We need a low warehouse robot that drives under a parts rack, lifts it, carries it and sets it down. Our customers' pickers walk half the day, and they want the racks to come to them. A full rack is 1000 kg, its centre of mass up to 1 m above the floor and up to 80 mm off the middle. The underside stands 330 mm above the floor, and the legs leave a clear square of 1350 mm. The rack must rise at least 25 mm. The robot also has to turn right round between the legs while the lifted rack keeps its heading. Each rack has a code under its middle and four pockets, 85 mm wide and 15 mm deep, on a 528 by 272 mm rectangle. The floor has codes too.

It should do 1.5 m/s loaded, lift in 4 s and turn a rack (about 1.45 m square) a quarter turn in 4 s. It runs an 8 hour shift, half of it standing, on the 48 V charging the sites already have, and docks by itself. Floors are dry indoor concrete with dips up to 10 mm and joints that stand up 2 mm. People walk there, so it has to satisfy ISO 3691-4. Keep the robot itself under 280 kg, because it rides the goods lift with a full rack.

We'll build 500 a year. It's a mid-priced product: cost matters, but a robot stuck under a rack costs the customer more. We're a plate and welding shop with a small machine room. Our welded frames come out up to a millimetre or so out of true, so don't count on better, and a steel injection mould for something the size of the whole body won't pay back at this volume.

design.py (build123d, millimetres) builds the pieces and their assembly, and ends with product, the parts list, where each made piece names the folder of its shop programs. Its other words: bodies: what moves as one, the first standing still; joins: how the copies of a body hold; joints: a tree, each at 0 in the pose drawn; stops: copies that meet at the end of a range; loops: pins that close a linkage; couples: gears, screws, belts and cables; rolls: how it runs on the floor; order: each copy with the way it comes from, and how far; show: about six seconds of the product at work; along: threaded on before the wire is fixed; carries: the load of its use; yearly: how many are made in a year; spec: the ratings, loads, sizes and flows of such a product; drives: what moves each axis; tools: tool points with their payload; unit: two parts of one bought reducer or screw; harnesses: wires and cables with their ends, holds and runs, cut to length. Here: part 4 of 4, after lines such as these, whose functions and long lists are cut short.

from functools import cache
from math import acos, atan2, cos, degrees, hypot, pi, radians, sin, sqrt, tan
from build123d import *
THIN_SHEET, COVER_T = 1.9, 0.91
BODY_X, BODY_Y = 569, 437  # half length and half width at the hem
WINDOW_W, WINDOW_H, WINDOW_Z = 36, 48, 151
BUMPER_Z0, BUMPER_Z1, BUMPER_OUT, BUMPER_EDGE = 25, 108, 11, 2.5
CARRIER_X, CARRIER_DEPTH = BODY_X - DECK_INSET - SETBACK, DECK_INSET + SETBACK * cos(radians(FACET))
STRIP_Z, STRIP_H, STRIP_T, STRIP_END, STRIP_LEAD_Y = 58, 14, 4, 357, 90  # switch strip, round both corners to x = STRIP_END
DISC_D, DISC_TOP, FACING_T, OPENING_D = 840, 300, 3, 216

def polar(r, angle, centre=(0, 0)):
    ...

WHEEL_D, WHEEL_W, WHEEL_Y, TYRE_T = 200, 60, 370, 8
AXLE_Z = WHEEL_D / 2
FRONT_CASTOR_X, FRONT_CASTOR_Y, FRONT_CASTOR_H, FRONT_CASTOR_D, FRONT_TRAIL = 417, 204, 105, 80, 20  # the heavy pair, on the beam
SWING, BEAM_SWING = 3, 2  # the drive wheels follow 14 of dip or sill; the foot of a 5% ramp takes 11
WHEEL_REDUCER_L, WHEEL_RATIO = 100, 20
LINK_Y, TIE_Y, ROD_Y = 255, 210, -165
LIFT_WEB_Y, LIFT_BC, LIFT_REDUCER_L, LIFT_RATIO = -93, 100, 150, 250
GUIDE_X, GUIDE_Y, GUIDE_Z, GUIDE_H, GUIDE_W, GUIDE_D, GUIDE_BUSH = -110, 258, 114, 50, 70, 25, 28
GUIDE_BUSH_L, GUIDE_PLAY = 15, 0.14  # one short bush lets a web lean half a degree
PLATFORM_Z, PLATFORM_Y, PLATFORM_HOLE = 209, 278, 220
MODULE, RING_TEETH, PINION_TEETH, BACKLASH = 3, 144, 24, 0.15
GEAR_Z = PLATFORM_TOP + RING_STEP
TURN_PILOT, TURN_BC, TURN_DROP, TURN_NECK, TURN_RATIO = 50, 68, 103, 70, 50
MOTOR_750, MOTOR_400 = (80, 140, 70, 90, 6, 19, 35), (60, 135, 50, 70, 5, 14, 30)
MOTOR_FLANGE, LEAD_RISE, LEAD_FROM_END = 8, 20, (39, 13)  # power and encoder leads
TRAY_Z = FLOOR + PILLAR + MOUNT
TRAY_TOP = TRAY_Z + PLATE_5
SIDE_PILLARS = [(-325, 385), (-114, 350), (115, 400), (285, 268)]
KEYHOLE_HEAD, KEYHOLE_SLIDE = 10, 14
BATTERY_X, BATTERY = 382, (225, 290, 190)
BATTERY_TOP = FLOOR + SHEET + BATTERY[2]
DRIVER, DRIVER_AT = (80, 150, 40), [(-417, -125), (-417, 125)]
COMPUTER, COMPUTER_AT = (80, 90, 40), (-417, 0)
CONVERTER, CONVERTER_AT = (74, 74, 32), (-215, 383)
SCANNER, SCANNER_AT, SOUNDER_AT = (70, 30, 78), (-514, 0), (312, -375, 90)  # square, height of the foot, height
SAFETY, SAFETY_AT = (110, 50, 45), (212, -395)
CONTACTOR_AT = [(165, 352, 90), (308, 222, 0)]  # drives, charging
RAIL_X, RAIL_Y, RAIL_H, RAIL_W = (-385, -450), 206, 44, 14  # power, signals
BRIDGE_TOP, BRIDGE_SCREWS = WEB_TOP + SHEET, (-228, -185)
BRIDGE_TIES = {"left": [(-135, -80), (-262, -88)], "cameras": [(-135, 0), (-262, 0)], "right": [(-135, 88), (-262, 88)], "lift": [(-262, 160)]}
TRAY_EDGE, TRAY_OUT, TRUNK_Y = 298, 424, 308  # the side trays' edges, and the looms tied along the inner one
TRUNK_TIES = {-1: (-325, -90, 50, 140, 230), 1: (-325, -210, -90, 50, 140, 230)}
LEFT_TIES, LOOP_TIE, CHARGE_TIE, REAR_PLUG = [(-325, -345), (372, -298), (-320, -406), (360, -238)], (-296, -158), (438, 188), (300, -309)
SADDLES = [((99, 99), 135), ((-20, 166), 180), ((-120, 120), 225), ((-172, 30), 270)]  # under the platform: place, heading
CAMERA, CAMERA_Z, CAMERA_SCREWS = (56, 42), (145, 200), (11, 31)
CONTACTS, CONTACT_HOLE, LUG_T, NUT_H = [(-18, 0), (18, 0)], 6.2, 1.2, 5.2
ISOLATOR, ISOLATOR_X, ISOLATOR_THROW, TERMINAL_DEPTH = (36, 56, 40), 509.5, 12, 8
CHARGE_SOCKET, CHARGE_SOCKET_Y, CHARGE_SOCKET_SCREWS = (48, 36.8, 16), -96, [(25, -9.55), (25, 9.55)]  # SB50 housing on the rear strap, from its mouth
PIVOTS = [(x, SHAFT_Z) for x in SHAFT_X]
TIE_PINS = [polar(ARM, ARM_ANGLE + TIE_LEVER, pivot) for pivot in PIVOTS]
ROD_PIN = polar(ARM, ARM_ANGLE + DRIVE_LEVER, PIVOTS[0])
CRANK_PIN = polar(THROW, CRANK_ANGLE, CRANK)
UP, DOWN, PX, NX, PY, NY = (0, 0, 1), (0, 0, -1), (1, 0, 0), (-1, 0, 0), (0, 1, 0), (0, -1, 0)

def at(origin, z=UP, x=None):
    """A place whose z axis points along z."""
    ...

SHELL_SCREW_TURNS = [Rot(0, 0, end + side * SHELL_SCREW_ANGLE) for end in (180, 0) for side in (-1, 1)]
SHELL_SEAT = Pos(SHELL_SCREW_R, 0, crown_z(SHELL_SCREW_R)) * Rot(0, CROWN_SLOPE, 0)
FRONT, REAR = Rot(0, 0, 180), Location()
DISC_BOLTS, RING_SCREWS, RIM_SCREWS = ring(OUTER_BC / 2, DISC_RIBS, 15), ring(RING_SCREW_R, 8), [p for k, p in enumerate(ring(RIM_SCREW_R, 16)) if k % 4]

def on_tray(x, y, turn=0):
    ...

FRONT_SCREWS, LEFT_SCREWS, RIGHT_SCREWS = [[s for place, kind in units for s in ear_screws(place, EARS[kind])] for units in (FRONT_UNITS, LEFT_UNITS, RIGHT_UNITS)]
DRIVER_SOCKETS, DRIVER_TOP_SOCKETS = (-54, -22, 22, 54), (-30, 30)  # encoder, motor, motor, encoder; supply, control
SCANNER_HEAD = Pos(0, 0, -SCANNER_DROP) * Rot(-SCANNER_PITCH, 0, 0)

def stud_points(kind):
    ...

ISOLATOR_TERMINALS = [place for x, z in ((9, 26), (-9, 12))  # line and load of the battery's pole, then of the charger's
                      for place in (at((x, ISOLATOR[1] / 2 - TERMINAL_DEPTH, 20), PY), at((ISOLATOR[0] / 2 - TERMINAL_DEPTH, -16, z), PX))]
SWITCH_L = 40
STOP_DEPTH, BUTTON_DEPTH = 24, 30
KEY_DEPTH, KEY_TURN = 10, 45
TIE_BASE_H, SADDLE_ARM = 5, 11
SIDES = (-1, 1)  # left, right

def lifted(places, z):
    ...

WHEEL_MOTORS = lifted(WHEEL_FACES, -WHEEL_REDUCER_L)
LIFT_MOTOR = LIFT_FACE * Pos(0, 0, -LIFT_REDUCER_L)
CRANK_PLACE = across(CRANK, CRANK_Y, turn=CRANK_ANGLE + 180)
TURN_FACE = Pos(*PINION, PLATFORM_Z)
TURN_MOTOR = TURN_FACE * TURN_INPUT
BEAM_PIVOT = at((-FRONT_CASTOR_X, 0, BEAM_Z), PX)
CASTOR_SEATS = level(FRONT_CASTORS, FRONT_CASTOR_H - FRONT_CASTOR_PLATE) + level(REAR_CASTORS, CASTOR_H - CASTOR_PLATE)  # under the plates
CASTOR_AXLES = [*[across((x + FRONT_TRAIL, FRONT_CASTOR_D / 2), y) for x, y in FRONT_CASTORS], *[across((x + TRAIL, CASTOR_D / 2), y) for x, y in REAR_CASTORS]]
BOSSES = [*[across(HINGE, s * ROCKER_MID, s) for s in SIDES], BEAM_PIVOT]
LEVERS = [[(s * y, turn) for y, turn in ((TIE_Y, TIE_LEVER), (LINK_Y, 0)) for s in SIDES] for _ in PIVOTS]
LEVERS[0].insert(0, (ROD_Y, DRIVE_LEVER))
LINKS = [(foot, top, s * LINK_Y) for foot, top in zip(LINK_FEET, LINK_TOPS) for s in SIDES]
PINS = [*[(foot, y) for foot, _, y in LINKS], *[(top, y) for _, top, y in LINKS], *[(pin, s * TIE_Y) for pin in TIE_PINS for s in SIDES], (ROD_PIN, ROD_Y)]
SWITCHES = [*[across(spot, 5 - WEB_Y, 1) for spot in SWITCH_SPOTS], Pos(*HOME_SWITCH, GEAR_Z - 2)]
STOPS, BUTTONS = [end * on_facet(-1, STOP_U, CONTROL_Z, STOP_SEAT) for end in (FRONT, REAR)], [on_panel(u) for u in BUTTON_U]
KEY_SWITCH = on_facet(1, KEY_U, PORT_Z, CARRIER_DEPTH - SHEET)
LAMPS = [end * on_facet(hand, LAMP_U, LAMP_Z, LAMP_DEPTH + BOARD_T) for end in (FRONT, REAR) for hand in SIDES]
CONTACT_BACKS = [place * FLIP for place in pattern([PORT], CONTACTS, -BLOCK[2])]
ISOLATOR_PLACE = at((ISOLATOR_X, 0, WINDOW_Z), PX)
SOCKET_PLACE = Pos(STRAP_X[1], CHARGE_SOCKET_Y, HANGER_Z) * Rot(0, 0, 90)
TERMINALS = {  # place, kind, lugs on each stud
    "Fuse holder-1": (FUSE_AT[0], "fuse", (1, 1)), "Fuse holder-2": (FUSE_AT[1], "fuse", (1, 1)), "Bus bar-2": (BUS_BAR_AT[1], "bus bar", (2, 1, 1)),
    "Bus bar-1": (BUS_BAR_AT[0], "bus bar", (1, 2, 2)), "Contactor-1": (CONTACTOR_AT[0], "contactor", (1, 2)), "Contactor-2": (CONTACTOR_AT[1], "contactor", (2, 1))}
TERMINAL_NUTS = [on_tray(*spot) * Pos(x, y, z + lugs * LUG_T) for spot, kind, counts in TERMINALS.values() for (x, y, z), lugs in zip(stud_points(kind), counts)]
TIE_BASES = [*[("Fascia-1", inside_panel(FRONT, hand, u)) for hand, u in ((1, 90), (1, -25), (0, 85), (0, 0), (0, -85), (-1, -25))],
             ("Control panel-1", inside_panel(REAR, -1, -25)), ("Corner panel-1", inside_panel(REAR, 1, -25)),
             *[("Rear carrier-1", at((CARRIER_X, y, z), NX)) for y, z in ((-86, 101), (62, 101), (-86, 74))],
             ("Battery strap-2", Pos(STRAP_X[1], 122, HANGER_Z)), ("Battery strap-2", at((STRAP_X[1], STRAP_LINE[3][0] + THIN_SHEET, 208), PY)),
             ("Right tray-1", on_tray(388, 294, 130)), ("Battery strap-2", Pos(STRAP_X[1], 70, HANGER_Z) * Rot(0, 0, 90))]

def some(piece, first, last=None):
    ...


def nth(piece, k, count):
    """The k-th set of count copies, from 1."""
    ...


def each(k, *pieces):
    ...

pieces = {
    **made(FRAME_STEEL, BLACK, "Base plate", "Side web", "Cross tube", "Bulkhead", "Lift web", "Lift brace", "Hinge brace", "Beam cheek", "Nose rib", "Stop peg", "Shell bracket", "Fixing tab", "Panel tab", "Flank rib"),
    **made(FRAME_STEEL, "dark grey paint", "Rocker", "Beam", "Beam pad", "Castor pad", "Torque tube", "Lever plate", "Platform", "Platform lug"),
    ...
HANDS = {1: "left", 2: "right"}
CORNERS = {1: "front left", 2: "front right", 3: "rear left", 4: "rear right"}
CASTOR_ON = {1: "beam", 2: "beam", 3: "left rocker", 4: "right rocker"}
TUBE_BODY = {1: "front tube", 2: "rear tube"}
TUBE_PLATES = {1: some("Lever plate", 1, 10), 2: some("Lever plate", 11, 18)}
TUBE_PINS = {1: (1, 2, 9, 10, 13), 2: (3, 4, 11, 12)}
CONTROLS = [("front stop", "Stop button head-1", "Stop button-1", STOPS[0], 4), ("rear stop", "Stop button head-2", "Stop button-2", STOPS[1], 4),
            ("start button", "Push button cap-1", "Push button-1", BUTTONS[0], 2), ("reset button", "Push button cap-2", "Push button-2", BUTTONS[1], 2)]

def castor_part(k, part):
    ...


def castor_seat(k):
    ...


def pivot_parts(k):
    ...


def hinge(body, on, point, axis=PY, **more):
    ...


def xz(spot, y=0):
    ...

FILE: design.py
bodies = {
    "frame": ["Base plate-1"],
    "beam": ["Beam-1", *pivot_parts(3), *castor_seat(1), *castor_seat(2)],
    **{f"{hand} rocker": [*each(k, "Rocker", "Wheel carrier", "Housing spacer", "Bore circlip", "Wheel reducer", "Large servo"), *pivot_parts(k), *castor_seat(k + 2), *nth("Bearing outer ring", k, 2),
                          *nth("Carrier screw", k, 4), *nth("Wheel reducer screw", k, 4), *nth("Large servo screw", k, 4)] for k, hand in HANDS.items()},
    **{f"{hand} wheel": [*each(k, "Wheel", "Tyre", "Axle", "Axle circlip", "Axle spacer", "Wheel reducer output"), *nth("Bearing inner ring", k, 2), *nth("Wheel screw", k, 6)] for k, hand in HANDS.items()},
    **{f"{hand} rotor": each(k, "Large servo rotor", "Wheel reducer input") for k, hand in HANDS.items()},
    **{f"{corner} swivel": [castor_part(k, "fork")] for k, corner in CORNERS.items()},
    **{f"{corner} castor": [castor_part(k, "wheels")] for k, corner in CORNERS.items()},
    "crank": [*each(1, "Crank", "Crank pin", "Crank set screw", "Crank bearing inner ring", "Lift reducer output"), "Pin circlip-14"],
    "lift rotor": ["Large servo rotor-3", "Lift reducer input-1"],
    "connecting rod": ["Connecting rod-1", *some("Link bush", 13, 14)],
    **{body: [f"Torque tube-{k}", *nth("Tube end", k, 2), *nth("Tube bearing outer ring", k, 2), *TUBE_PLATES[k], *[c for n in TUBE_PINS[k] for c in each(n, "Link pin", "Pin shim", "Pin circlip")]] for k, body in TUBE_BODY.items()},
    **{f"{hand} tie rod": [f"Tie rod-{k}", f"Link bush-{k + 8}", f"Link bush-{k + 10}"] for k, hand in HANDS.items()},
    **{f"{corner} link": [f"Lift link-{k}", f"Link bush-{k}", f"Link bush-{k + 4}"] for k, corner in CORNERS.items()},
    "platform": [*each(1, "Platform", "Slewing inner ring", "Turn reducer", "Small servo", "Pinion guard", "Throat plate"), *some("Platform lug", 1, 8), *some("Link pin", 5, 8), *some("Pin shim", 5, 8), *some("Pin circlip", 5, 8),
                 *some("Guide post", 1, 2), *some("End washer", 1, 4), *some("End screw", 1, 4), *some("Slewing ring screw", 1, 12), *some("Dowel", 1, 2), *some("Turn reducer screw", 1, 4),
                 *some("Small servo screw", 1, 4), *some("Tie saddle", 1, 4), *some("Saddle screw", 1, 4), *some("Guard screw", 1, 5), *each(3, "Inductive switch", "Switch nut")],
    "turntable": [*each(1, "Disc", "Slewing gear ring", "Disc cover", "Facing", "Centre ring"), *some("Disc screw", 1, 12), *some("Cover screw", 1, len(RIM_SCREWS)), *some("Dowel", 3, 4),
                  *some("Locating cone", 1, 4), *some("Cone screw", 1, 4), *some("Centre ring screw", 1, len(RING_SCREWS))],
    "pinion": ["Pinion-1", "Turn reducer output-1", "End washer-5", "End screw-5"],
    "turn rotor": ["Small servo rotor-1", "Turn reducer input-1"],
    "isolator": ["Isolator handle-1"],
    "release key": ["Key barrel-1"],
    **{name: [head] for name, head, *_ in CONTROLS},
}


def join(kind, a, *others):
    return [[other, a, kind] for other in others]


FRAME_PARTS = ["Cross tube-1", "Bulkhead-1", *some("Side web", 1, 2), "Lift brace-1", "Hinge brace-1", "Lift web-1", *some("Beam cheek", 1, 2), *some("Nose rib", 1, 2), "Battery cradle-1"]
SWINGERS = {1: "Rocker-1", 2: "Rocker-2", 3: "Beam-1"}
CARRIERS = {1: "Front carrier-1", 2: "Rear carrier-1"}
LENSES = [("Left lens-1", "Fascia-1"), ("Right lens-1", "Fascia-1"), ("Left lens-2", "Control panel-1"), ("Right lens-2", "Corner panel-1")]
LINK_BODIES = [names for body, names in bodies.items() if body.endswith(("link", "rod"))]

joins = [  # welds are MIG fillets
    *join("weld", "Base plate-1", *FRAME_PARTS),
    *join("weld", "Cross tube-1", *some("Side web", 1, 2), "Lift web-1", *some("Nose rib", 1, 2)),
    *join("weld", "Bulkhead-1", *some("Side web", 1, 2)), *join("weld", "Hinge brace-1", *some("Side web", 1, 2)), *join("weld", "Lift brace-1", *some("Side web", 1, 2), "Lift web-1"),
    *[j for rib in some("Nose rib", 1, 2) for j in join("weld", rib, *some("Beam cheek", 1, 2))],  # beside the castors' wells the ribs' seams to the base are ground flush
    *[j for k, arm in SWINGERS.items() for j in join("press", arm, f"Pivot boss-{k}") + join("press", f"Pivot boss-{k}", *nth("Pivot bush", k, 2))],
    *join("weld", "Beam-1", *some("Beam pad", 1, 2)), *[["Stop pin-1", cheek, "press"] for cheek in some("Beam cheek", 1, 2)],
    *join("weld", "Platform-1", *some("Platform lug", 1, 8)), *join("press", "Platform-1", *some("Dowel", 1, 2)), *join("press", "Crank-1", "Crank pin-1", "Crank bearing inner ring-1"),
    *join("press", "Slewing gear ring-1", *some("Dowel", 3, 4)), *join("weld", "Battery strap-2", "Isolator hanger-1"), *join("weld", "Rear carrier-1", "Battery stop-1"),
    *[j for names in LINK_BODIES for j in join("press", *names)],
    *[j for lens, panel in LENSES for j in join("glue", panel, lens)],
    *join("glue", "Front carrier-1", "Front bumper-1"), *join("glue", "Rear carrier-1", "Rear bumper-1"),
    *[[f"Tie base-{k}", on, "glue"] for k, (on, _) in enumerate(TIE_BASES, 1)],
    *join("glue", "Shell-1", "Rear window-1"), *join("glue", "Disc cover-1", "Facing-1"),
]
for k in HANDS:
    joins += [*join("weld", f"Rocker-{k}", f"Castor pad-{k}"), *join("weld", f"Side web-{k}", f"Stop peg-{k}"), *join("overmould", f"Wheel-{k}", f"Tyre-{k}"),
              *join("press", f"Wheel carrier-{k}", *nth("Bearing outer ring", k, 2)), *join("press", f"Axle-{k}", *nth("Bearing inner ring", k, 2)),
              *join("weld", f"Torque tube-{k}", *TUBE_PLATES[k]), *join("glue", f"Torque tube-{k}", *nth("Tube end", k, 2)), *join("press", f"Stop peg-{k}", f"Peg buffer-{k}"),
              *[[*pair, "press"] for pair in zip(nth("Tube bearing outer ring", k, 2), nth("Tube end", k, 2))],
              *join("press", f"Guide block-{k}", f"Guide bush-{k}"), *join("snap", f"Hinge stub-{k}", f"Shaft circlip-{k}"), *join("glue", f"Battery strap-{k}", *nth("Battery pad", k, 2)),
              *join("weld", CARRIERS[k], *nth("Fixing tab", k, 4), *nth("Panel tab", k, 4), *nth("Shell bracket", k, 2), f"Stop bracket-{k}"),
              *join("weld", f"Skirt-{k}", *nth("Fixing tab", k + 4, 2), *nth("Flank rib", k, 2)), *join("glue", CARRIERS[k], f"Switch strip-{k}"),
              *[[*pair, "weld"] for pair in zip(nth("Flank rib", k, 2), nth("Fixing tab", k + 4, 2))]]

joints = [
    *[hinge(f"{hand} rocker", "frame", BOSSES[k - 1].position, range=[-SWING, SWING], holds_by="load") for k, hand in HANDS.items()],
    hinge("beam", "frame", BEAM_PIVOT.position, PX, range=[-BEAM_SWING, BEAM_SWING], holds_by="load"),
    *[hinge(f"{hand} wheel", f"{hand} rocker", (0, s * WHEEL_Y, AXLE_Z)) for s, hand in zip(SIDES, HANDS.values())],
    *[hinge(f"{hand} rotor", f"{hand} rocker", WHEEL_MOTORS[k - 1].position) for k, hand in HANDS.items()],
    *[hinge(f"{corner} swivel", CASTOR_ON[k], lifted(CASTOR_SEATS, -5)[k - 1].position, UP) for k, corner in CORNERS.items()],
    *[hinge(f"{corner} castor", f"{corner} swivel", axle.position) for axle, corner in zip(CASTOR_AXLES, CORNERS.values())],
    {"name": "lift", "type": "slide", "on": "frame", "moves": "platform", "at": [GUIDE_X, GUIDE_Y, GUIDE_Z + GUIDE_H - GUIDE_BUSH_L / 2], "axis": UP},
    hinge("crank", "frame", CRANK_PLACE.position),
    hinge("lift rotor", "frame", LIFT_MOTOR.position),
    hinge("connecting rod", "crank", xz(CRANK_PIN, ROD_Y)),
    *[hinge(body, "frame", xz(PIVOTS[k - 1])) for k, body in TUBE_BODY.items()],
    *[hinge(f"{hand} tie rod", "front tube", xz(TIE_PINS[0], s * TIE_Y)) for s, hand in zip(SIDES, HANDS.values())],
    *[hinge(f"{corner} link", corner.split()[0] + " tube", xz(foot, y)) for (foot, _, y), corner in zip(LINKS, CORNERS.values())],
    hinge("turntable", "platform", (0, 0, GEAR_Z), UP),
    hinge("pinion", "platform", TURN_FACE.position, UP),
    hinge("turn rotor", "platform", TURN_MOTOR.position),
    *[{"name": name, "type": "slide", "on": "frame", "moves": name, "at": place.position, "axis": -Plane(place).z_dir, "range": [0, travel]} for name, _, _, place, travel in CONTROLS],
    {"name": "isolator", "type": "slide", "on": "frame", "moves": "isolator", "at": [ISOLATOR_X + ISOLATOR[2], 0, WINDOW_Z], "axis": DOWN, "range": [0, ISOLATOR_THROW],
     "holds_by": each(1, "Isolator handle", "Isolator")},
    hinge("release key", "frame", KEY_SWITCH.position, Plane(KEY_SWITCH).z_dir, range=[-KEY_TURN, 0]),
]


# ---------------------------------------------------------------- Order of assembly
def put(names, way=None, travel=320):
    return {"put": [names] if isinstance(names, str) else names, **({"from": list(way), "travel": travel} if way else {})}


def lead_in(names, *moves):
    """Comes down from above and then makes the moves, which are listed from its place outward."""
    return {**put(names), "path": [*map(list, moves), [0, 0, 320]]}


def group(name, *steps):
    return {"group": name, "steps": list(steps)}


def bushed(body):
    link_name, *bushes = bodies[body]
    return group(body, put(link_name), put(bushes, NY, 30))


def pivot_steps(k, pads, pad_way):
    out = Plane(BOSSES[k - 1]).z_dir
    near, far = nth("Pivot bush", k, 2)
    return [put(SWINGERS[k]), put(pads, pad_way, 150), put(f"Pivot boss-{k}", out, 60), put(near, out, 60), put(far, -out, 160)]

def rocker_steps(k, s):
    out, back, rings = (0, s, 0), (0, -s, 0), list(zip(nth("Bearing outer ring", k, 2), nth("Bearing inner ring", k, 2)))
    return [
        group(f"wheel {k}", put(f"Wheel-{k}"), {"put": [f"Tyre-{k}"], "in_place": "poured"}),  # polyurethane is cast round the blasted, primed wheel
        group(f"hub {k}", put(f"Wheel carrier-{k}"), put(list(rings[0]), out), put(each(k, "Axle spacer", "Housing spacer"), out), put(list(rings[1]), out), put(f"Bore circlip-{k}", out),
              put(f"Axle-{k}", out), put(f"Axle circlip-{k}", back)),
        group(f"rocker {k}", *pivot_steps(k, f"Castor pad-{k}", back), put(f"@hub {k}", out), put(nth("Carrier screw", k, 4), out),
              put(each(k, "Wheel reducer", "Wheel reducer output", "Wheel reducer input"), back), put(nth("Wheel reducer screw", k, 4), out),
              put(each(k, "Large servo", "Large servo rotor"), back), put(nth("Large servo screw", k, 4), back), put(f"@wheel {k}", out), put(nth("Wheel screw", k, 6), out)),
        put(f"Peg buffer-{k}", out), put(f"@rocker {k}", out, 420), put(f"Thrust washer-{k}", out), put(f"Shaft circlip-{k}", out),
    ]


def tube_steps(k):
    ways = [(0, 1 if y > 0 else -1, 0) for y, _ in LEVERS[k - 1] for _ in SIDES]
    links = [(n, f"{CORNERS[n]} link", s) for n, s in zip((2 * k - 1, 2 * k), SIDES)]
    return [
        *[bushed(body) for _, body, _ in links],
        group(TUBE_BODY[k], put(f"Torque tube-{k}"), *map(put, TUBE_PLATES[k], ways), *map(put, nth("Tube end", k, 2), (NY, PY)),
              *[put(each(n, "Tube bearing outer ring", "Tube bearing inner ring"), (0, s, 0)) for n, _, s in links],
              *[step for n, body, s in links for step in (put(f"@{body}", PX), put(f"Link pin-{n}", (0, s, 0)),
                                                         *[{**put(name), "path": [[0, -7 * s, 0], [0, 0, -100]]} for name in each(n, "Pin shim", "Pin circlip")])]),
        put(f"@{TUBE_BODY[k]}", UP), put(nth("Tube shim", k, 2), UP), *map(put, some("Lift stub" if k == 1 else "Hinge stub", 1, 2), (NY, PY)),
        *[put(nth("Stub screw", n, 4), (0, s, 0)) for n, _, s in links],
    ]


def pin_steps(n, aside=0):
    s = 1 if PINS[n - 1][1] > 0 else -1
    return [lead_in(f"Link pin-{n}", (0, s * (48 if aside else 44), 0)), *[lead_in(name, (0, -7 * s, 0), *[(aside, 0, 0)] * bool(aside)) for name in each(n, "Pin shim", "Pin circlip")]]


def guide_steps(k, s):
    return [group(f"guide {k}", put(f"Guide block-{k}"), put(f"Guide bush-{k}", UP), put(f"Guide post-{k}", UP), put(f"End washer-{k}", DOWN), put(f"End screw-{k}", DOWN)),
            put(f"@guide {k}", UP), put(nth("Guide screw", k, 4), (0, s, 0))]


def corner_steps(n):
    """Lens and lamp of one corner, from inside."""
    return [put(names, -Plane(LAMPS[n - 1]).z_dir) for names in (LENSES[n - 1][0], f"Lamp board-{n}", nth("Lamp screw", n, 2))]


def carrier_steps(k, *more):
    return [put(CARRIERS[k]), *from_above([*nth("Fixing tab", k, 4), *more], [*nth("Panel tab", k, 4), *nth("Shell bracket", k, 2), f"Stop bracket-{k}"])]


def control_steps(control):
    _, head, body, place, _ = control
    return [put([body, head], Plane(place).z_dir), put(body.replace("-", " nut-"), -Plane(place).z_dir)]


def post_steps(k):
    return [put(nth("Cover post", k, 2), UP), put(nth("Post nut", k, 2), DOWN)]


def from_above(*steps):
    return [put(names, UP) for names in steps]


UNIT_SCREWS = some("Unit screw", 1, len(FRONT_SCREWS + LEFT_SCREWS + RIGHT_SCREWS))
order = [
    put("Base plate-1"), *from_above(*FRAME_PARTS), *map(put, some("Stop peg", 1, 2), (NY, PY)),
    group("lift drive", put(each(1, "Lift reducer", "Lift reducer output", "Lift reducer input")), put(each(3, "Large servo", "Large servo rotor"), PY), put(nth("Large servo screw", 3, 4), PY)),
    lead_in("@lift drive", (0, 66, 0)), lead_in("Crank housing-1", (0, -60, 0)), lead_in(some("Lift reducer screw", 1, 6), (0, -85, 0)),
    group("crank", put("Crank-1"), put("Crank pin-1", NY), put("Crank set screw-1", Plane(CRANK_PLACE).x_dir),
          put(each(1, "Crank bearing outer ring", "Crank bearing inner ring"), PY)), lead_in("@crank", (0, -52, 0)),
    bushed("connecting rod"), lead_in("@connecting rod", (0, -25, 0)), lead_in("Pin circlip-14", (0, -8, 0)),
    *tube_steps(1), *pin_steps(13), *tube_steps(2),
    *guide_steps(1, -1), *guide_steps(2, 1), put(some("Inductive switch", 1, 2), NY), put(some("Switch nut", 1, 2), NY), *rocker_steps(1, -1), *rocker_steps(2, 1),
    *[step for hand in HANDS.values() for step in (bushed(f"{hand} tie rod"), put(f"@{hand} tie rod", UP))],
    *[step for n in range(9, 13) for step in pin_steps(n)],
    group("beam", *pivot_steps(3, some("Beam pad", 1, 2), DOWN)), put("@beam", UP), put(["Beam pin-1", "Stop pin-1"], NX), put(nth("Stub screw", 5, 4), NX),
    *[put([castor_part(k, part) for part in ("plate", "fork", "wheels")], DOWN) for k in CORNERS],
    put([*some("Castor screw", 1, 2), *some("Castor screw", 5, 6), *some("Castor screw", 9, 16)], DOWN),
    {**put([*some("Castor screw", 3, 4), *some("Castor screw", 7, 8)], DOWN),  # the front castors are swung half round, which takes their wheels off these screws
     "aside": {wheels: [-2 * FRONT_TRAIL, 0, 0] for wheels in some("Front castor wheels", 1, 2)}},
    group("cameras", put("Camera mast-1"), put(some("Camera", 1, 2), NX), put(some("Camera screw", 1, 4), PX)),
    *from_above("@cameras", some("Mast screw", 1, 2), "Cable bridge-1", some("Bridge screw", 1, 2)),
    group("platform", put("Platform-1"), put(some("Platform lug", 1, 8), DOWN), put(each(1, "Turn reducer", "Turn reducer output", "Turn reducer input"), DOWN),
          put(some("Turn reducer screw", 1, 4), UP), {**put(each(1, "Small servo", "Small servo rotor")), "path": [[0, 35, 0], [0, 0, -200]]},
          put(some("Small servo screw", 1, 4), PY),
          *from_above(some("Dowel", 1, 2), each(1, "Slewing inner ring", "Slewing gear ring"), some("Slewing ring screw", 1, 12), some("Dowel", 3, 4), "Pinion-1", "End washer-5", "End screw-5",
                      each(1, "Pinion guard", "Throat plate"), some("Guard screw", 1, 5)),
          put(["Inductive switch-3", *some("Tie saddle", 1, 4)], DOWN), put(["Switch nut-3", *some("Saddle screw", 1, 4)], DOWN)),
    *from_above("@platform", some("End washer", 3, 4), some("End screw", 3, 4)),
    *[step for n, aside in ((5, 220), (6, 220), (7, 50), (8, 50)) for step in pin_steps(n, aside)],
    group("front strap", put("Battery strap-1"), put(nth("Battery pad", 1, 2), DOWN)),
    group("rear strap", put("Battery strap-2"), *from_above("Isolator hanger-1", ["Tie base-12", "Tie base-15"]), put("Tie base-13", PY), put(nth("Battery pad", 2, 2), DOWN),
          put(each(1, "Isolator", "Isolator handle"), PX), put(some("Isolator screw", 1, 2), PX), *from_above("Charge socket-1", some("Socket screw", 1, 2))),
    put("Battery-1", PX), *from_above("@front strap", "@rear strap", some("Strap screw", 1, 4)),
    group("fascia", put("Fascia-1"), *corner_steps(1), *corner_steps(2), put(some("Tie base", 1, 6), PX)),
    group("front end", *carrier_steps(1), put("Switch strip-1", NX), put("Front bumper-1", NX), put("@fascia", NX), put(nth("Panel screw", 1, 4), UP), *control_steps(CONTROLS[0])),
    group("charging port", put("Charging block-1"), put(some("Charging contact", 1, 2), PX), put(some("Contact nut", 1, 2), NX)),
    group("control panel", put("Control panel-1"), *corner_steps(3), *control_steps(CONTROLS[2]), *control_steps(CONTROLS[3]), put("Tie base-7", NX)),
    group("corner panel", put("Corner panel-1"), *corner_steps(4), put("Tie base-8", NX)),
    group("rear end", *carrier_steps(2, "Battery stop-1"), put(each(1, "Key switch", "Key barrel"), Plane(KEY_SWITCH).z_dir), put("Key switch nut-1", -Plane(KEY_SWITCH).z_dir),
          put("Switch strip-2", PX), put("Rear bumper-1", PX),
          put("@control panel", Plane(LAMPS[2]).z_dir), put("@corner panel", Plane(LAMPS[3]).z_dir),
          put(nth("Panel screw", 2, 4), UP), *control_steps(CONTROLS[1]), put("@charging port", NX), put(some("Tie base", 9, 11), NX),
          put(some("Block screw", 1, 2), NX), put(some("Contact nut", 3, 4), NX, 30)),
    put("@front end", NX), put("@rear end", PX),
    *[step for k in HANDS for step in (group(f"skirt {k}", put(f"Skirt-{k}"), put(nth("Fixing tab", k + 4, 2), UP), put(nth("Flank rib", k, 2), UP)), put(f"@skirt {k}", UP))],
    *from_above(some("Tab screw", 1, 12), some("Pillar", 1, 12), some("Rubber mount", 1, 12)),
    group("front tray", put("Front tray-1"), *from_above([*some("Servo driver", 1, 2), *each(1, "Computer", "Scanner")], UNIT_SCREWS[:8], "Antenna-1",
                                                        [*some("Loom rail", 1, 2), "Scanner baffle-1"], some("Short screw", 1, 6))),
    group("left tray", put("Left tray-1"), *post_steps(1), *from_above([*each(1, "Sounder", "Safety controller", "Mudguard"), *some("Board post", 1, 6)], UNIT_SCREWS[8:12] + nth("Mudguard screw", 1, 2),
                                                      "Control board-1", some("Board screw", 1, 6))),
    group("right tray", put("Right tray-1"), *post_steps(2), *from_above(["Converter-1", "Mudguard-2", "Tie base-14", *some("Bus bar", 1, 2), *some("Fuse holder", 1, 2), *some("Contactor", 1, 2)],
                                                        UNIT_SCREWS[12:] + nth("Mudguard screw", 2, 2))),
    lead_in("@front tray", (0, 0, 5), (40, 0, 0)), *from_above("@left tray", "@right tray", some("Tray screw", 1, 4), some("Cover post", 5, 6) + some("Keyhole post", 1, 6)),
    put(some("Terminal nut", 1, len(TERMINAL_NUTS)), UP, 30), lead_in(some("Tray cover", 1, 2), (-KEYHOLE_SLIDE, 0, 0)),
    *[lead_in(f"Service cover-{k}", (0, s * KEYHOLE_SLIDE, 0)) for k, s in zip(HANDS, SIDES)], *from_above(some("Cover washer", 1, 6), some("Tray screw", 5, 10)),
    group("shell", put("Shell-1"), {**put("Rear window-1"), "path": [[-20, 0, 0], [0, 0, -200]]}), put("@shell", UP),
    *[put(name, Plane(turn * SHELL_SEAT).z_dir, 60) for k, turn in enumerate(SHELL_SCREW_TURNS, 1) for name in each(k, "Shell washer", "Shell screw")],
    group("disc", put("Disc-1"), put("Centre ring-1", DOWN), put(nth("Centre ring screw", 1, 4), UP)), group("cover", put("Disc cover-1"), put("Facing-1", UP)),
    *from_above("@disc", some("Disc screw", 1, 12), "@cover", [*nth("Centre ring screw", 2, 4), *some("Cover screw", 1, len(RIM_SCREWS))], some("Locating cone", 1, 4), some("Cone screw", 1, 4)),
]


# ---------------------------------------------------------------- Wiring
# Rails   48 V     battery, first pole of the 50 A breaker (the isolator, in the rear window), plus bar; through contactor 1 to both servo drivers, through 5 A to the converter.
#                  40 A at rated power, 92 A for under a second at peak. The silicone wires bear 75 A (10 mm2), and 53 A in the loom (AWG8).
#         charge   rear contacts, 30 A, plug X2, the isolator's second pole, contactor 2, plus bar; the contacts are dead unless docked. Behind that pole, 5 A feed
#                  the converter's second input, so that a charger or a rescue pack wakes a flat robot. With the isolator off all trays are dead, docked or not.
#         +24V     converter, 5 A: drivers' logic and brakes, computer (which feeds both cameras by PoE)
#         +24F     from +24V through 1.1 A: coils, safety controller, lamps, sensors, sounder
# Drives  driver 1: turntable with its home switch (axis A), left wheel (B); driver 2: right wheel (A), lift (B). Each has a motor cable and one for encoder and brake.
#         The drivers hold every start to 0.7 m/s2: with the payload 80 behind the middle, 0.85 would lift the front castors.
# Stop    the safety controller watches both stop buttons (two pulsed channels), both strips (8k2), the scanner's two outputs and the processor's heartbeat.
#         On a stop it drops GO at once, and the drivers brake at 1.5 m/s2: 1.05 s and 0.82 m from full speed. Laden, that takes 94 N m a wheel and a friction of 0.38,
#         with the payload's centre 1 m up. After 1.2 s it drops both relays, which take away torque and contactor 1,
#         and the brakes fall in at rest. It reads back relays and contactors, and after a button or a strip it waits for the reset button.
#         FAST is for forward travel under the scanner's field of 1.3 m. Without it the drivers keep each wheel to the creep of 0.12 m/s, which the bumpers can take.
# Release while the service key in the rear bumper is held (KEY), the safety controller keeps the relays off and gives FREE, so that the robot can be pushed.
#         A stop button, a strip or letting go takes FREE away. It reaches only the wheels' release inputs; those of lift and turntable have no wire.
# Start   one pole of the start button wakes the battery, the other tells the control board. The battery and driver 2 terminate the CAN bus.
LAMP_NETS = ["+24F", "RED", "GREEN", "BLUE"]
SOCKETS = {  # of the control board: place, pins, nets
    "J1": ((-22, 42), 10, ["VIN", "GND", "DRIVE_COIL", "GND", "+24F", "DRIVE_OFF", "+24F", "CHARGE_COIL", "+24F", "CHARGE_OFF"]),
    "J2": ((-56, 42), 18, [*["+24V", "GND", "STO1", "STO2", "GO", "FAST", "FREE"] * 2, "+24V", "GND", "CANH", "CANL"]),
    "J3": ((-58, -40), 14, ["TEST1", "STOP1A", "EDGE1A", "EDGE1B", "TEST2", "STOP2A", *LAMP_NETS * 2]),
    "J4": ((24, -40), 20, ["STOP1A", "STOP1", "EDGE2A", "EDGE2B", "STOP2A", "STOP2", *LAMP_NETS * 2, "START", "GND", "RESET", "+24F", "+24F"]),
    "J5": ((-20, -40), 6, ["+24F", "SOUNDER", "CANH", "CANL", "GND"]),
    "J6": ((60, -40), 6, ["+24F", "GND", "LIFT_LOW", "+24F", "GND", "LIFT_HIGH"]),
    "J7": ((16, 42), 8, ["+24F", "GND", "CANH", "CANL", "OSSD1", "FAST", "OSSD2"]),
    "J8": ((52, 42), 24, ["+24F", "GND", "TEST1", "TEST2", "STOP1", "STOP2", "EDGE1A", "EDGE1B", "EDGE2A", "EDGE2B", "RUN1", "RUN2",
                          "OSSD1", "FAST", "OSSD2", "GO", "DRIVE_OFF", "CHARGE_OFF", "RESET", "ALIVE", "ASK_FAST", "K1_OFF", "K2_OFF", "FREE"]),
}
NETS = {ref: nets for ref, (_, _, nets) in SOCKETS.items()}
NETS["X1"] = [*NETS["J4"], "KEY", *NETS["J5"][2:]]
COLOURS = {"VIN": "red", "+24V": "red", "+24F": "brown", "GND": "blue", "CANH": "yellow", "CANL": "green", "RED": "red", "GREEN": "green", "BLUE": "violet"}


def colour(net):
    return COLOURS.get(net, "orange" if net.startswith(("STO", "TEST", "OSSD", "EDGE", "RUN", "GO")) else "black")


def end(on, by, place, out=UP, row=PY, **more):
    return {"on": on, "by": by, "at": list(place), "out": list(out), "row": list(row), **more}


def behind(on, by, place, depth, **more):
    """An end on the back of a control or switch."""
    return end(on, by, (place * Pos(0, 0, -depth)).position, -Plane(place).z_dir, Plane(place).x_dir, **more)


def atop(on, by, place, r, depth, **more):
    """An end that leaves a control upward, clear of the rocker and castor behind it."""
    return end(on, by, (place * Pos(0, r, -depth)).position, UP, Plane(place).x_dir, **more)


def tray_point(spot, x, y, z):
    return (on_tray(*spot) * Pos(x, y, z)).position


def socket(ref, **more):
    return {"board": "Control board-1", "ref": ref, **more}


def lamp(k):
    return {"board": f"Lamp board-{k}", "ref": "J1"}


def tie(on, spot, z, along=PX, **more):
    return {"tie": on, "at": [*spot, z], "along": list(along), **more}


def trunk_ties(s, rise, *xs):
    return {f"t{x}": tie("Left tray-1" if s < 0 else "Right tray-1", (x, s * TRUNK_Y), TRAY_TOP + rise) for x in xs}


def rail_ties(k, *places):
    return {f"r{n}": tie(f"Loom rail-{k}", (RAIL_X[k - 1], y), TRAY_TOP + RAIL_H + THIN_SHEET + rise, PY) for n, (y, rise) in enumerate(places, 1)}


def base_ties(rise, *ks):
    places = {k: TIE_BASES[k - 1][1] * Pos(0, 0, TIE_BASE_H + rise) for k in ks}
    return {f"b{k}": {"tie": f"Tie base-{k}", "at": place.position, "along": Plane(place).x_dir} for k, place in places.items()}


def braided(*via):
    return {"via": list(via), "cover": "braid"}


def wires(ref, pins, to, size="AWG24", amps=0.1, first=1):
    """From pins of a socket to the pins of another end, in turn."""
    return [[net := NETS[ref][pin - 1], f"{ref}.{pin}", f"{to}.{k}", f"{size} {colour(net)}", amps] for k, pin in enumerate(pins, first)]


def cable(ref, pins, to, d, amps=0.1, first=1):
    """The same, as one jacketed cable."""
    return {"kind": f"{len(pins)}x0.14 cable", "d": d, "from": ref, "to": to,
            "cores": [[net := NETS[ref][pin - 1], str(pin), str(k), colour(net), amps] for k, pin in enumerate(pins, first)]}


TRAYS_IN = "Keyhole post-6"
PHASES = {"U": "brown", "V": "black", "W": "grey", "PE": "green-yellow"}
FEEDBACK = {"+5V": "red", "0V": "blue", "DATA+": "yellow", "DATA-": "green", "BRAKE+": "brown", "BRAKE-": "white"}


def servo_harness(name, after, servo, place, motor, k, sockets, holds, runs, mm2=2.5, amps=16):
    outlets = [(place * Pos(0, motor[0] / 2 + LEAD_RISE, z - motor[1])).position - (11, 0, 0) for z in LEAD_FROM_END]
    mouths = [tray_point(DRIVER_AT[k - 1], DRIVER[0] / 2 + 2, DRIVER_SOCKETS[n], 20) for n in sockets]
    return {"name": name, "after": after, "holds": holds, "runs": runs,
            "ends": {"motor": end(servo, "lead", outlets[0], NX), "encoder": end(servo, "lead", outlets[1], NX),
                     "power": end(f"Servo driver-{k}", "Mega-Fit 2x2", mouths[0], PX, after=TRAYS_IN, keyed="labelled"),
                     "feedback": end(f"Servo driver-{k}", "Micro-Fit 2x5", mouths[1], PX, after=TRAYS_IN, keyed="labelled")},
            "cables": [{"kind": f"4x{mm2} robot cable", "d": {1.5: 8, 2.5: 9.6}[mm2], "from": "power", "to": "motor",
                        "cores": [[net, str(n), str(n), shade, amps * (net != "PE")] for n, (net, shade) in enumerate(PHASES.items(), 1)]},
                       {"kind": "6x0.14 screened robot cable", "d": 5, "from": "feedback", "to": "encoder",
                        "cores": [[net, str(n), str(n), shade, 0.5] for n, (net, shade) in enumerate(FEEDBACK.items(), 1)]}]}


def bridge_ties(lane, rise=7):
    return {f"t{n}": tie("Cable bridge-1", spot, BRIDGE_TOP + rise) for n, spot in enumerate(BRIDGE_TIES[lane], 1)}


left_drive = servo_harness("Left drive", "Bridge screw-2", "Large servo-1", WHEEL_MOTORS[0], MOTOR_750, 1, (2, 3), bridge_ties("left"),
                           [["motor", 135, "t1", 130, "t2", 108, "power"], ["encoder", 145, "t1"], ["t2", 115, "feedback"]])
right_drive = servo_harness("Right drive", "Bridge screw-2", "Large servo-2", WHEEL_MOTORS[1], MOTOR_750, 2, (1, 0), bridge_ties("right"),
                            [["motor", 135, "t1", 130, "t2", 108, "power"], ["encoder", 145, "t1"], ["t2", 115, "feedback"]])
lift_drive = servo_harness("Lift drive", "Bridge screw-2", "Large servo-3", LIFT_MOTOR, MOTOR_750, 2, (2, 3), bridge_ties("lift"),
                           [["motor", 135, "t1", 107, "power"], ["encoder", 135, "t1"], ["t1", 115, "feedback"]])

# The turntable's cables run round under the platform and cross the lift in one free bow
turn_drive = servo_harness(
    "Turn drive", "Saddle screw-4", "Small servo-1", TURN_MOTOR, MOTOR_400, 1, (1, 0),
    {**{f"s{k}": tie(f"Tie saddle-{k}", polar(SADDLE_ARM, way, spot), PLATFORM_Z - TIE_BASE_H - 6.5, (*polar(1, way), 0)) for k, (spot, way) in enumerate(SADDLES, 1)},
     "t1": tie("Front tray-1", LOOP_TIE, TRAY_TOP + 6.5, after=TRAYS_IN)},
    [["motor", 157, "s1", 145, "s2", 120, "s3", 109, "s4", 265, "t1", 71, "power"], ["encoder", 142, "s1"], ["home", 172, "s2"], ["t1", 80, "feedback"]], 1.5, 10)
turn_drive["ends"]["home"] = behind("Inductive switch-3", "lead", SWITCHES[2], SWITCH_L)
turn_drive["cables"].append({"kind": "3x0.14 robot cable", "d": 3.5, "from": "feedback", "to": "home",
                             "cores": [["HOME+", "7", "1", "brown", 0.1], ["HOME-", "8", "2", "blue", 0.1], ["HOME", "9", "3", "black", 0.1]]})

camera_leads = {
    "name": "Cameras", "after": "Bridge screw-2", "holds": bridge_ties("cameras", 5),
    "ends": {"floor": end("Camera-1", "RJ45", (-10, -14, CAMERA_Z[0]), UP, exit=NX), "rack": end("Camera-2", "RJ45", (-10, 14, CAMERA_Z[1]), DOWN, exit=NX),
             **{f"port{k}": end("Computer-1", "RJ45", tray_point(COMPUTER_AT, COMPUTER[0] / 2 + 2, y, 20), PX, after=TRAYS_IN, keyed="either port serves") for k, y in ((1, -14), (2, 14))}},
    "runs": [["floor", 125, "t1", 130, "t2", 100, "port1"], ["rack", 125, "t1"], ["t2", 100, "port2"]],
    "cables": [{"kind": "Cat6", "d": 5, "from": port, "to": camera, "amps": 0.1} for port, camera in (("port1", "floor"), ("port2", "rack"))],
}


def lug(on, stud, way, second=False):
    """A ring lug on a unit's stud, leaving at an angle; a second one lies on the first."""
    spot, kind, _ = TERMINALS[on]
    return end(on, "ring M6", tray_point(spot, *stud_points(kind)[stud]) + (0, 0, LUG_T * second), (*polar(1, way), 0), UP)


def jumper(name, net, a, b, length, size, amps):
    return {"name": name, "after": TRAYS_IN, "ends": {"a": a, "b": b}, "runs": [["a", length, "b"]], "wires": [[net, "a.1", "b.1", f"{size} mm2 silicone red", amps]]}


def isolator_end(k):
    seat = Plane(ISOLATOR_PLACE * ISOLATOR_TERMINALS[k])
    return end("Isolator-1", "ferrule", seat.origin, seat.z_dir, PX)


jumpers = [jumper("Rescue link", "CHARGE+", lug("Contactor-2", 0, -15, True), lug("Fuse holder-1", 0, 215), 85, 10, 3),
           jumper("Charge link", "+48V", lug("Contactor-2", 1, 85), lug("Bus bar-2", 1, -85), 105, 10, 30),
           jumper("Drive link", "+48V", lug("Bus bar-2", 0, 180), lug("Contactor-1", 0, 0), 87, 10, 37),
           jumper("Converter link", "+48V", lug("Bus bar-2", 0, 100, True), lug("Fuse holder-2", 1, -10), 70, 10, 3)]

battery_lead = {
    "name": "Battery lead", "after": TRAYS_IN, "holds": base_ties(3.5, 12),
    "ends": {"battery": end("Battery-1", "SB50", (BATTERY_X - 15, 60, BATTERY_TOP + 10), PY, NX), "plus": isolator_end(0), "minus": lug("Bus bar-1", 0, -85)},
    "runs": [["battery", 125, "b12", 182, "plus"], ["battery", 125, "minus"]],
    "wires": [["BAT+", "battery.1", "plus.1", "10 mm2 silicone red", 40], ["BAT-", "battery.2", "minus.1", "10 mm2 silicone black", 40]],
}

main_feed = {
    "name": "Main feed", "after": TRAYS_IN, "holds": base_ties(3.5, 13, 14),
    "ends": {"isolator": isolator_end(1), "bar": lug("Bus bar-2", 2, -45)},
    "runs": [["isolator", 198, [505, 140, 195], "b13", 175, [442, 218, 205], "b14", 75, "bar"]],
    "wires": [["+48V", "isolator.1", "bar.1", "10 mm2 silicone red", 40]],
}

CONTACT_LUGS = [place.position for place in lifted(CONTACT_BACKS, NUT_H)]
SOCKET_MOUTH, SOCKET_BACK = [(SOCKET_PLACE * Pos(x, 0, CHARGE_SOCKET[2] / 2)).position for x in (0, CHARGE_SOCKET[0])]
charging_lead = {
    "name": "Charging lead", "after": "Block screw-2", "holds": base_ties(6, 11),
    "ends": {"contact1": end("Charging contact-1", "ring M6", CONTACT_LUGS[0], NY, NX), "contact2": end("Charging contact-2", "ring M6", CONTACT_LUGS[1], (0, -1, -1), NX),
             "X2": end("Charge socket-1", "SB50", SOCKET_MOUTH, NY, PX, after=TRAYS_IN, keyed="grey housing; the battery's is blue")},
    "runs": [["contact2", 105, "b11", 262, [503, -150, 115], [490, -168, 215], "X2"], ["contact1", 62, "b11"]],
    "wires": [["DOCK+", "contact1.1", "X2.1", "10 mm2 silicone red", 30], ["BAT-", "contact2.1", "X2.2", "10 mm2 silicone black", 30]],
}

# All leads leave the rear strap at its right leg: unscrewed, it swings aside on them like a gate
charge_feed = {
    "name": "Charge feed", "after": TRAYS_IN, "holds": {**base_ties(3.5, 15), "t1": tie("Right tray-1", CHARGE_TIE, TRAY_TOP + 4)},
    "ends": {"X2": end("Battery strap-2", "SB50", SOCKET_BACK, PY, PX, drawn="Charge socket-1"), "line": isolator_end(2), "load": isolator_end(3),
             "plus": lug("Contactor-2", 0, -60), "minus": lug("Bus bar-1", 1, -50)},
    "runs": [["X2", 170, "line"], ["X2", 124, "b15", 210, [458, 115, 251], [436, 155, 240], "minus"], ["load", 245, [505, 140, 145], [490, 180, 170], "t1", 150, "plus"]],
    "wires": [["DOCK+", "X2.1", "line.1", "10 mm2 silicone red", 30], ["CHARGE+", "load.1", "plus.1", "10 mm2 silicone red", 30], ["BAT-", "X2.2", "minus.1", "10 mm2 silicone black", 30]],
}


def driver_top(k, n, by):
    return end(f"Servo driver-{k}", by, tray_point(DRIVER_AT[k - 1], 0, DRIVER_TOP_SOCKETS[n], DRIVER[2] + 1))


power_loom = {
    "name": "Power loom", "after": TRAYS_IN,
    "ends": {"J1": socket("J1"), "driver1": driver_top(1, 0, "XT90"), "driver2": driver_top(2, 0, "XT90"),
             "plus1": lug("Contactor-1", 1, 185), "plus2": lug("Contactor-1", 1, 235, True), "minus1": lug("Bus bar-1", 2, 170), "minus2": lug("Bus bar-1", 2, 115, True),
             "minus3": lug("Bus bar-1", 1, 150, True), "fuse": lug("Fuse holder-2", 0, 215), "rescue": lug("Fuse holder-1", 1, 130),
             "input": end("Converter-1", "lead", tray_point(CONVERTER_AT, CONVERTER[0] / 2, -25, 12), PX, pitch=4),
             "output": end("Converter-1", "lead", tray_point(CONVERTER_AT, -25, -CONVERTER[1] / 2, 12), NY, PX, pitch=4),
             "coil1": end("Contactor-1", "lead", tray_point(CONTACTOR_AT[0], 0, 21, 12), NX, pitch=3),
             "coil2": end("Contactor-2", "lead", tray_point(CONTACTOR_AT[1], 0, 21, 12), PY, PX, pitch=3)},
    "holds": {**trunk_ties(1, 9.5, *TRUNK_TIES[1]), **rail_ties(1, (195, 9.5), (70, 7.5), (-50, 7.5), (-190, 4)), "left": tie("Left tray-1", (TRUNK_TIES[-1][0], -TRUNK_Y), TRAY_TOP + 4)},
    "runs": [braided("t230", 93, "t140", 93, "t50", 145, "t-90", 125, "t-210", 120, "t-325", 160, "r1", 130, "r2", 125, "r3", 145, "r4", 165, "left"),
             ["left", 110, "J1"],
             ["minus1", 135, "t230"], ["minus2", 150, "t230"], ["minus3", 150, "t230"], ["coil2", 120, "t230"], ["rescue", 185, "t230"],
             ["plus1", 120, "t50"], ["plus2", 125, "t50"], ["coil1", 110, "t50"], ["fuse", 165, "t50"],
             ["t-90", 110, "input"], ["output", 110, "t-325"], ["r1", 125, "driver2"], ["r3", 130, "driver1"]],
    "wires": [*[wire for k in HANDS for wire in (["DRIVE+", f"plus{k}.1", f"driver{k}.1", "AWG8 silicone red", 28], ["BAT-", f"minus{k}.1", f"driver{k}.2", "AWG8 silicone black", 28])],
              ["CONVERTER+", "fuse.1", "input.1", "AWG18 red", 3], ["BAT-", "minus3.1", "input.2", "AWG18 black", 3], ["RESCUE+", "rescue.1", "input.3", "AWG18 red", 3],
              *wires("J1", (1, 2), "output", "AWG18", 4), *wires("J1", range(3, 7), "coil1"), *wires("J1", range(7, 11), "coil2")],
}

RELEASE_PINS = {1: 8, 2: 7}  # the wheel's on each driver: 7 frees axis A, 8 axis B
CAN_PINS = {"J2": ("17", "18"), "driver1": ("9", "10"), "computer": ("3", "4"), "driver2": ("9", "10")}
signal_loom = {
    "name": "Signal loom", "after": TRAYS_IN,
    "ends": {"J2": socket("J2"), "J7": socket("J7"), "driver1": driver_top(1, 1, "Micro-Fit 2x6"), "driver2": driver_top(2, 1, "Micro-Fit 2x6"),
             "computer": end("Computer-1", "Micro-Fit 2x2", tray_point(COMPUTER_AT, 0, -23, COMPUTER[2] + 1)),
             "scanner": end("Scanner-1", "lead", (on_tray(*SCANNER_AT, 90) * SCANNER_HEAD * Pos(-28, -28, SCANNER[1])).position)},
    "holds": {"t1": tie("Left tray-1", LEFT_TIES[0], TRAY_TOP + 6), **rail_ties(2, (-190, 6), (-110, 5), (-30, 4), (80, 4))},
    "runs": [braided("t1", 235, "r1", 85, "r2", 85, "r3", 115, "r4"), ["J2", 85, "t1"], ["J7", 165, [-240, -345, 222], "t1"],
             ["r1", 120, "driver1"], ["r4", 100, "driver2"], ["r2", 110, "computer"], ["r2", 135, [-470, -52, 246], "scanner"]],
    "wires": [*[wire for k, n in ((1, 1), (2, 8)) for wire in wires("J2", (n, n + 1), f"driver{k}", "AWG20", 1.2) + wires("J2", range(n + 2, n + 6), f"driver{k}", first=3)
                + wires("J2", [n + 6], f"driver{k}", first=RELEASE_PINS[k])],
              *wires("J2", (15, 16), "computer", "AWG20", 1)],
    "cables": [cable("J7", range(1, 8), "scanner", 4.5, 0.2),
               *[{"kind": "2x0.14 twisted pair cable", "d": 3, "from": a, "to": b, "cores": [[net, *pins, colour(net), 0.05] for net, *pins in zip(("CANH", "CANL"), CAN_PINS[a], CAN_PINS[b])]}
                 for a, b in zip(CAN_PINS, list(CAN_PINS)[1:])]],
}


def end_fittings(k, turn):
    outlet = turn * at((CARRIER_X - 2, STRIP_LEAD_Y, STRIP_Z), PX)
    return {"stop": atop(f"Stop button-{k}", "solder", STOPS[k - 1], 10.5, STOP_DEPTH - 5, pitch=3),
            "strip": behind(f"Switch strip-{k}", "M5 3", outlet, 0, exit=UP), "lamp1": lamp(2 * k - 1), "lamp2": lamp(2 * k)}


def end_wires(ref):
    return [*wires(ref, (1, 2, 5, 6), "stop"), *wires(ref, range(7, 11), "lamp1"), *wires(ref, range(11, 15), "lamp2")]


front_loom = {
    "name": "Front loom", "after": "Stop button nut-1", "ends": {"J3": socket("J3", after=TRAYS_IN), **end_fittings(1, FRONT)},
    "holds": {"t1": tie("Left tray-1", LEFT_TIES[2], TRAY_TOP + 4, after=TRAYS_IN), **base_ties(3.5, 1, 2, 3, 4, 5, 6)},
    "runs": [["J3", 80, [-290, -404, 224], "t1"], braided("t1", 155, "b1", 120, "b2", 195, "b3", 88, "b4", 88, "b5", 195, "b6"),
             ["b6", 95, "lamp1"], ["b1", 115, "lamp2"], ["b3", 118, [-530, -62, 120], "strip"], ["b6", 70, "stop"]],
    "wires": end_wires("J3"), "cables": [cable("J3", (3, 4), "strip", 3.2)],
}

# The rear end unplugs at X1, X2 and the battery's CAN socket, and comes off with its looms
rear_trunk = {
    "name": "Rear trunk", "after": TRAYS_IN,
    "ends": {"J4": socket("J4"), "J5": socket("J5"), "J8": socket("J8"), "X1": end("Left tray-1", "Micro-Fit 2x12", (*REAR_PLUG, TRAY_TOP + 3.5), NX),
             "safety": end("Safety controller-1", "JST PHD 26", tray_point(SAFETY_AT, 0, SAFETY[1] / 2 + 2, 20), PY, PX),
             "sounder": end("Sounder-1", "lead", tray_point(SOUNDER_AT, *polar(29, 45), 10), (*polar(1, 135), 0), UP, pitch=3)},
    "holds": trunk_ties(-1, 7, *TRUNK_TIES[-1][1:]),
    "runs": [braided("t-90", 145, "t50", 95, "t140", 95, "t230"), ["t230", 65, "X1"], ["J4", 170, "t-90"], ["J5", 210, "t-90"], ["J8", 95, "t-90"],
             ["t140", 110, "safety"], ["t230", 85, "sounder"]],
    "wires": [*wires("J4", range(1, 20), "X1"), *wires("J8", range(1, 25), "safety"), *wires("X1", [20], "safety", first=25), *wires("J5", (1, 2), "sounder")],
    "cables": [cable("J5", (3, 4, 5), "X1", 3.5, first=21)],
}

rear_loom = {
    "name": "Rear loom", "after": "Block screw-2",
    "ends": {"X1": {**rear_trunk["ends"]["X1"], "out": list(PX), "mates": "Rear trunk.X1", "after": TRAYS_IN}, **end_fittings(2, REAR),
             **{name: atop(f"Push button-{k}", "solder", BUTTONS[k - 1], 8.5, BUTTON_DEPTH - 4, pitch=3) for k, name in ((1, "start"), (2, "reset"))},
             "key": atop("Key switch-1", "lead", KEY_SWITCH, 7, KEY_DEPTH - 1.5, pitch=2),
             "battery": end("Battery-1", "Micro-Fit 2x3", (BATTERY_X, -90, BATTERY_TOP + 8), NY, PX, after=TRAYS_IN)},
    "holds": {"t1": tie("Left tray-1", LEFT_TIES[1], TRAY_TOP + 6.5, after=TRAYS_IN), "t2": tie("Left tray-1", LEFT_TIES[3], TRAY_TOP + 3, after=TRAYS_IN), **base_ties(3.5, 7, 8, 9, 10)},
    "runs": [["X1", 70, "t1"], braided("t1", 160, [470, -295, 178], "b7", 195, [520, -160, 126], "b9", 156, [516, -10, 111], "b10", 219, [520, 160, 126], "b8"), ["b8", 90, "lamp2"], ["t1", 125, "t2", 180, "battery"],
             ["t1", 110, "lamp1"], ["t1", 95, "stop"], ["t1", 110, "start"], ["t1", 110, "reset"], ["b10", 58, "strip"], ["b8", 90, "key"]],
    "wires": [*end_wires("X1"), *wires("X1", (15, 16), "start"), *wires("X1", (17, 18), "reset"), *wires("X1", (19, 20), "key"),
              ["WAKE+", "battery.4", "start.3", "AWG24 white", 0.1], ["WAKE-", "battery.5", "start.4", "AWG24 grey", 0.1]],
    "cables": [cable("X1", (3, 4), "strip", 3.2), cable("X1", (21, 22, 23), "battery", 3.5)],
}

lift_switches = {
    "name": "Lift switches", "after": TRAYS_IN,
    "ends": {"J6": socket("J6"), "low": behind("Inductive switch-1", "lead", SWITCHES[0], SWITCH_L), "high": behind("Inductive switch-2", "lead", SWITCHES[1], SWITCH_L)},
    "holds": {"t1": tie("Pillar-6", (SIDE_PILLARS[1][0] - 6, -SIDE_PILLARS[1][1] - 9), 135, UP)},
    "runs": [["low", 135, "t1", 145, [-118, -373, TRAY_Z], [-135, -388, 222], "J6"], ["high", 115, "t1"]],
    "cables": [cable("J6", (1, 2, 3), "low", 3.5), cable("J6", (4, 5, 6), "high", 3.5)],
}

harnesses = [left_drive, right_drive, lift_drive, turn_drive, camera_leads, *jumpers, battery_lead, main_feed, charging_lead, charge_feed, power_loom, signal_loom, front_loom, rear_trunk, rear_loom, lift_switches]

PAYLOAD = 1000
product = {
    "name": "Under-ride lifting AGV, 1000 kg",
    "yearly": 500,
    "pieces": pieces, "bodies": bodies, "joins": joins, "joints": joints, "order": order, "harnesses": harnesses,
    "loops": [
        {"between": ["connecting rod", "front tube"], "at": xz(ROD_PIN, ROD_Y), "axis": PY},
        *[{"between": [f"{hand} tie rod", "rear tube"], "at": xz(TIE_PINS[1], s * TIE_Y), "axis": PY} for s, hand in zip(SIDES, HANDS.values())],
        *[{"between": [f"{corner} link", "platform"], "at": xz(top, y), "axis": PY} for (_, top, y), corner in zip(LINKS, CORNERS.values())],
    ],
    "stops": [
        *[{"joint": f"{hand} rocker", "at": s * SWING, "between": each(k, "Rocker", "Peg buffer")} for s in SIDES for k, hand in HANDS.items()],
        *[{"joint": "beam", "at": s * BEAM_SWING, "between": each(1, "Beam", "Stop pin")} for s in SIDES],
    ],
    "couples": [
        *[{"follows": f"{hand} rotor", "drive": f"{hand} wheel", "ratio": WHEEL_RATIO, "between": each(k, "Wheel reducer input", "Wheel reducer output"), "unit": True} for k, hand in HANDS.items()],
        {"follows": "lift rotor", "drive": "crank", "ratio": LIFT_RATIO, "between": each(1, "Lift reducer input", "Lift reducer output"), "unit": True},
        {"follows": "pinion", "drive": "turntable", "ratio": -RING_TEETH / PINION_TEETH, "between": each(1, "Pinion", "Slewing gear ring")},
        {"follows": "turn rotor", "drive": "pinion", "ratio": TURN_RATIO, "between": each(1, "Turn reducer input", "Turn reducer output"), "unit": True},
    ],
    "rolls": {"along": NX, "wheels": [*[[f"{hand} wheel", f"Tyre-{k}"] for k, hand in HANDS.items()], *[[f"{corner} castor", castor_part(k, "wheels")] for k, corner in CORNERS.items()]]},
    "drives": [
        # 2.39 N m x 20 x 0.92; 150 rpm are 1.57 m/s
        *[{"joint": f"{hand} wheel", "by": each(k, "Large servo", "Large servo rotor"), "rated": 44, "peak": 110, "speed": 900, "brake": True} for k, hand in HANDS.items()],
        # the driver keeps the servo's 2.39 N m x 250 x 0.9 to the reducer's ratings; the full load asks 350 N m at mid-stroke
        {"joint": "crank", "by": each(3, "Large servo", "Large servo rotor"), "rated": 450, "peak": 690, "speed": 72, "brake": True},
        # 1.27 N m x 50 x 6 x 0.85
        {"joint": "turntable", "by": each(1, "Small servo", "Small servo rotor"), "rated": 320, "peak": 520, "speed": 60, "brake": True},
    ],
    "tools": [{"on": "Disc-1", "at": [0, 0, DISC_TOP], "payload_kg": PAYLOAD}],
    "carries": [{"on": ["Facing-1"], "newtons": 9.81 * PAYLOAD}],
    "show": [
        {"move": {"roll": 500}, "seconds": 1.2}, {"move": {"crank": -180}, "seconds": 2.5}, {"move": {"turntable": 90}, "seconds": 1.6},
        {"move": {"roll": 1000}, "seconds": 1.2}, {"move": {"crank": -360}, "seconds": 2.5},
    ],
    "spec": {"size": [2 * (BODY_X + BUMPER_OUT), 2 * BODY_Y, None], "grams": 250000, "volts": 48, "run_hours": 8},
}
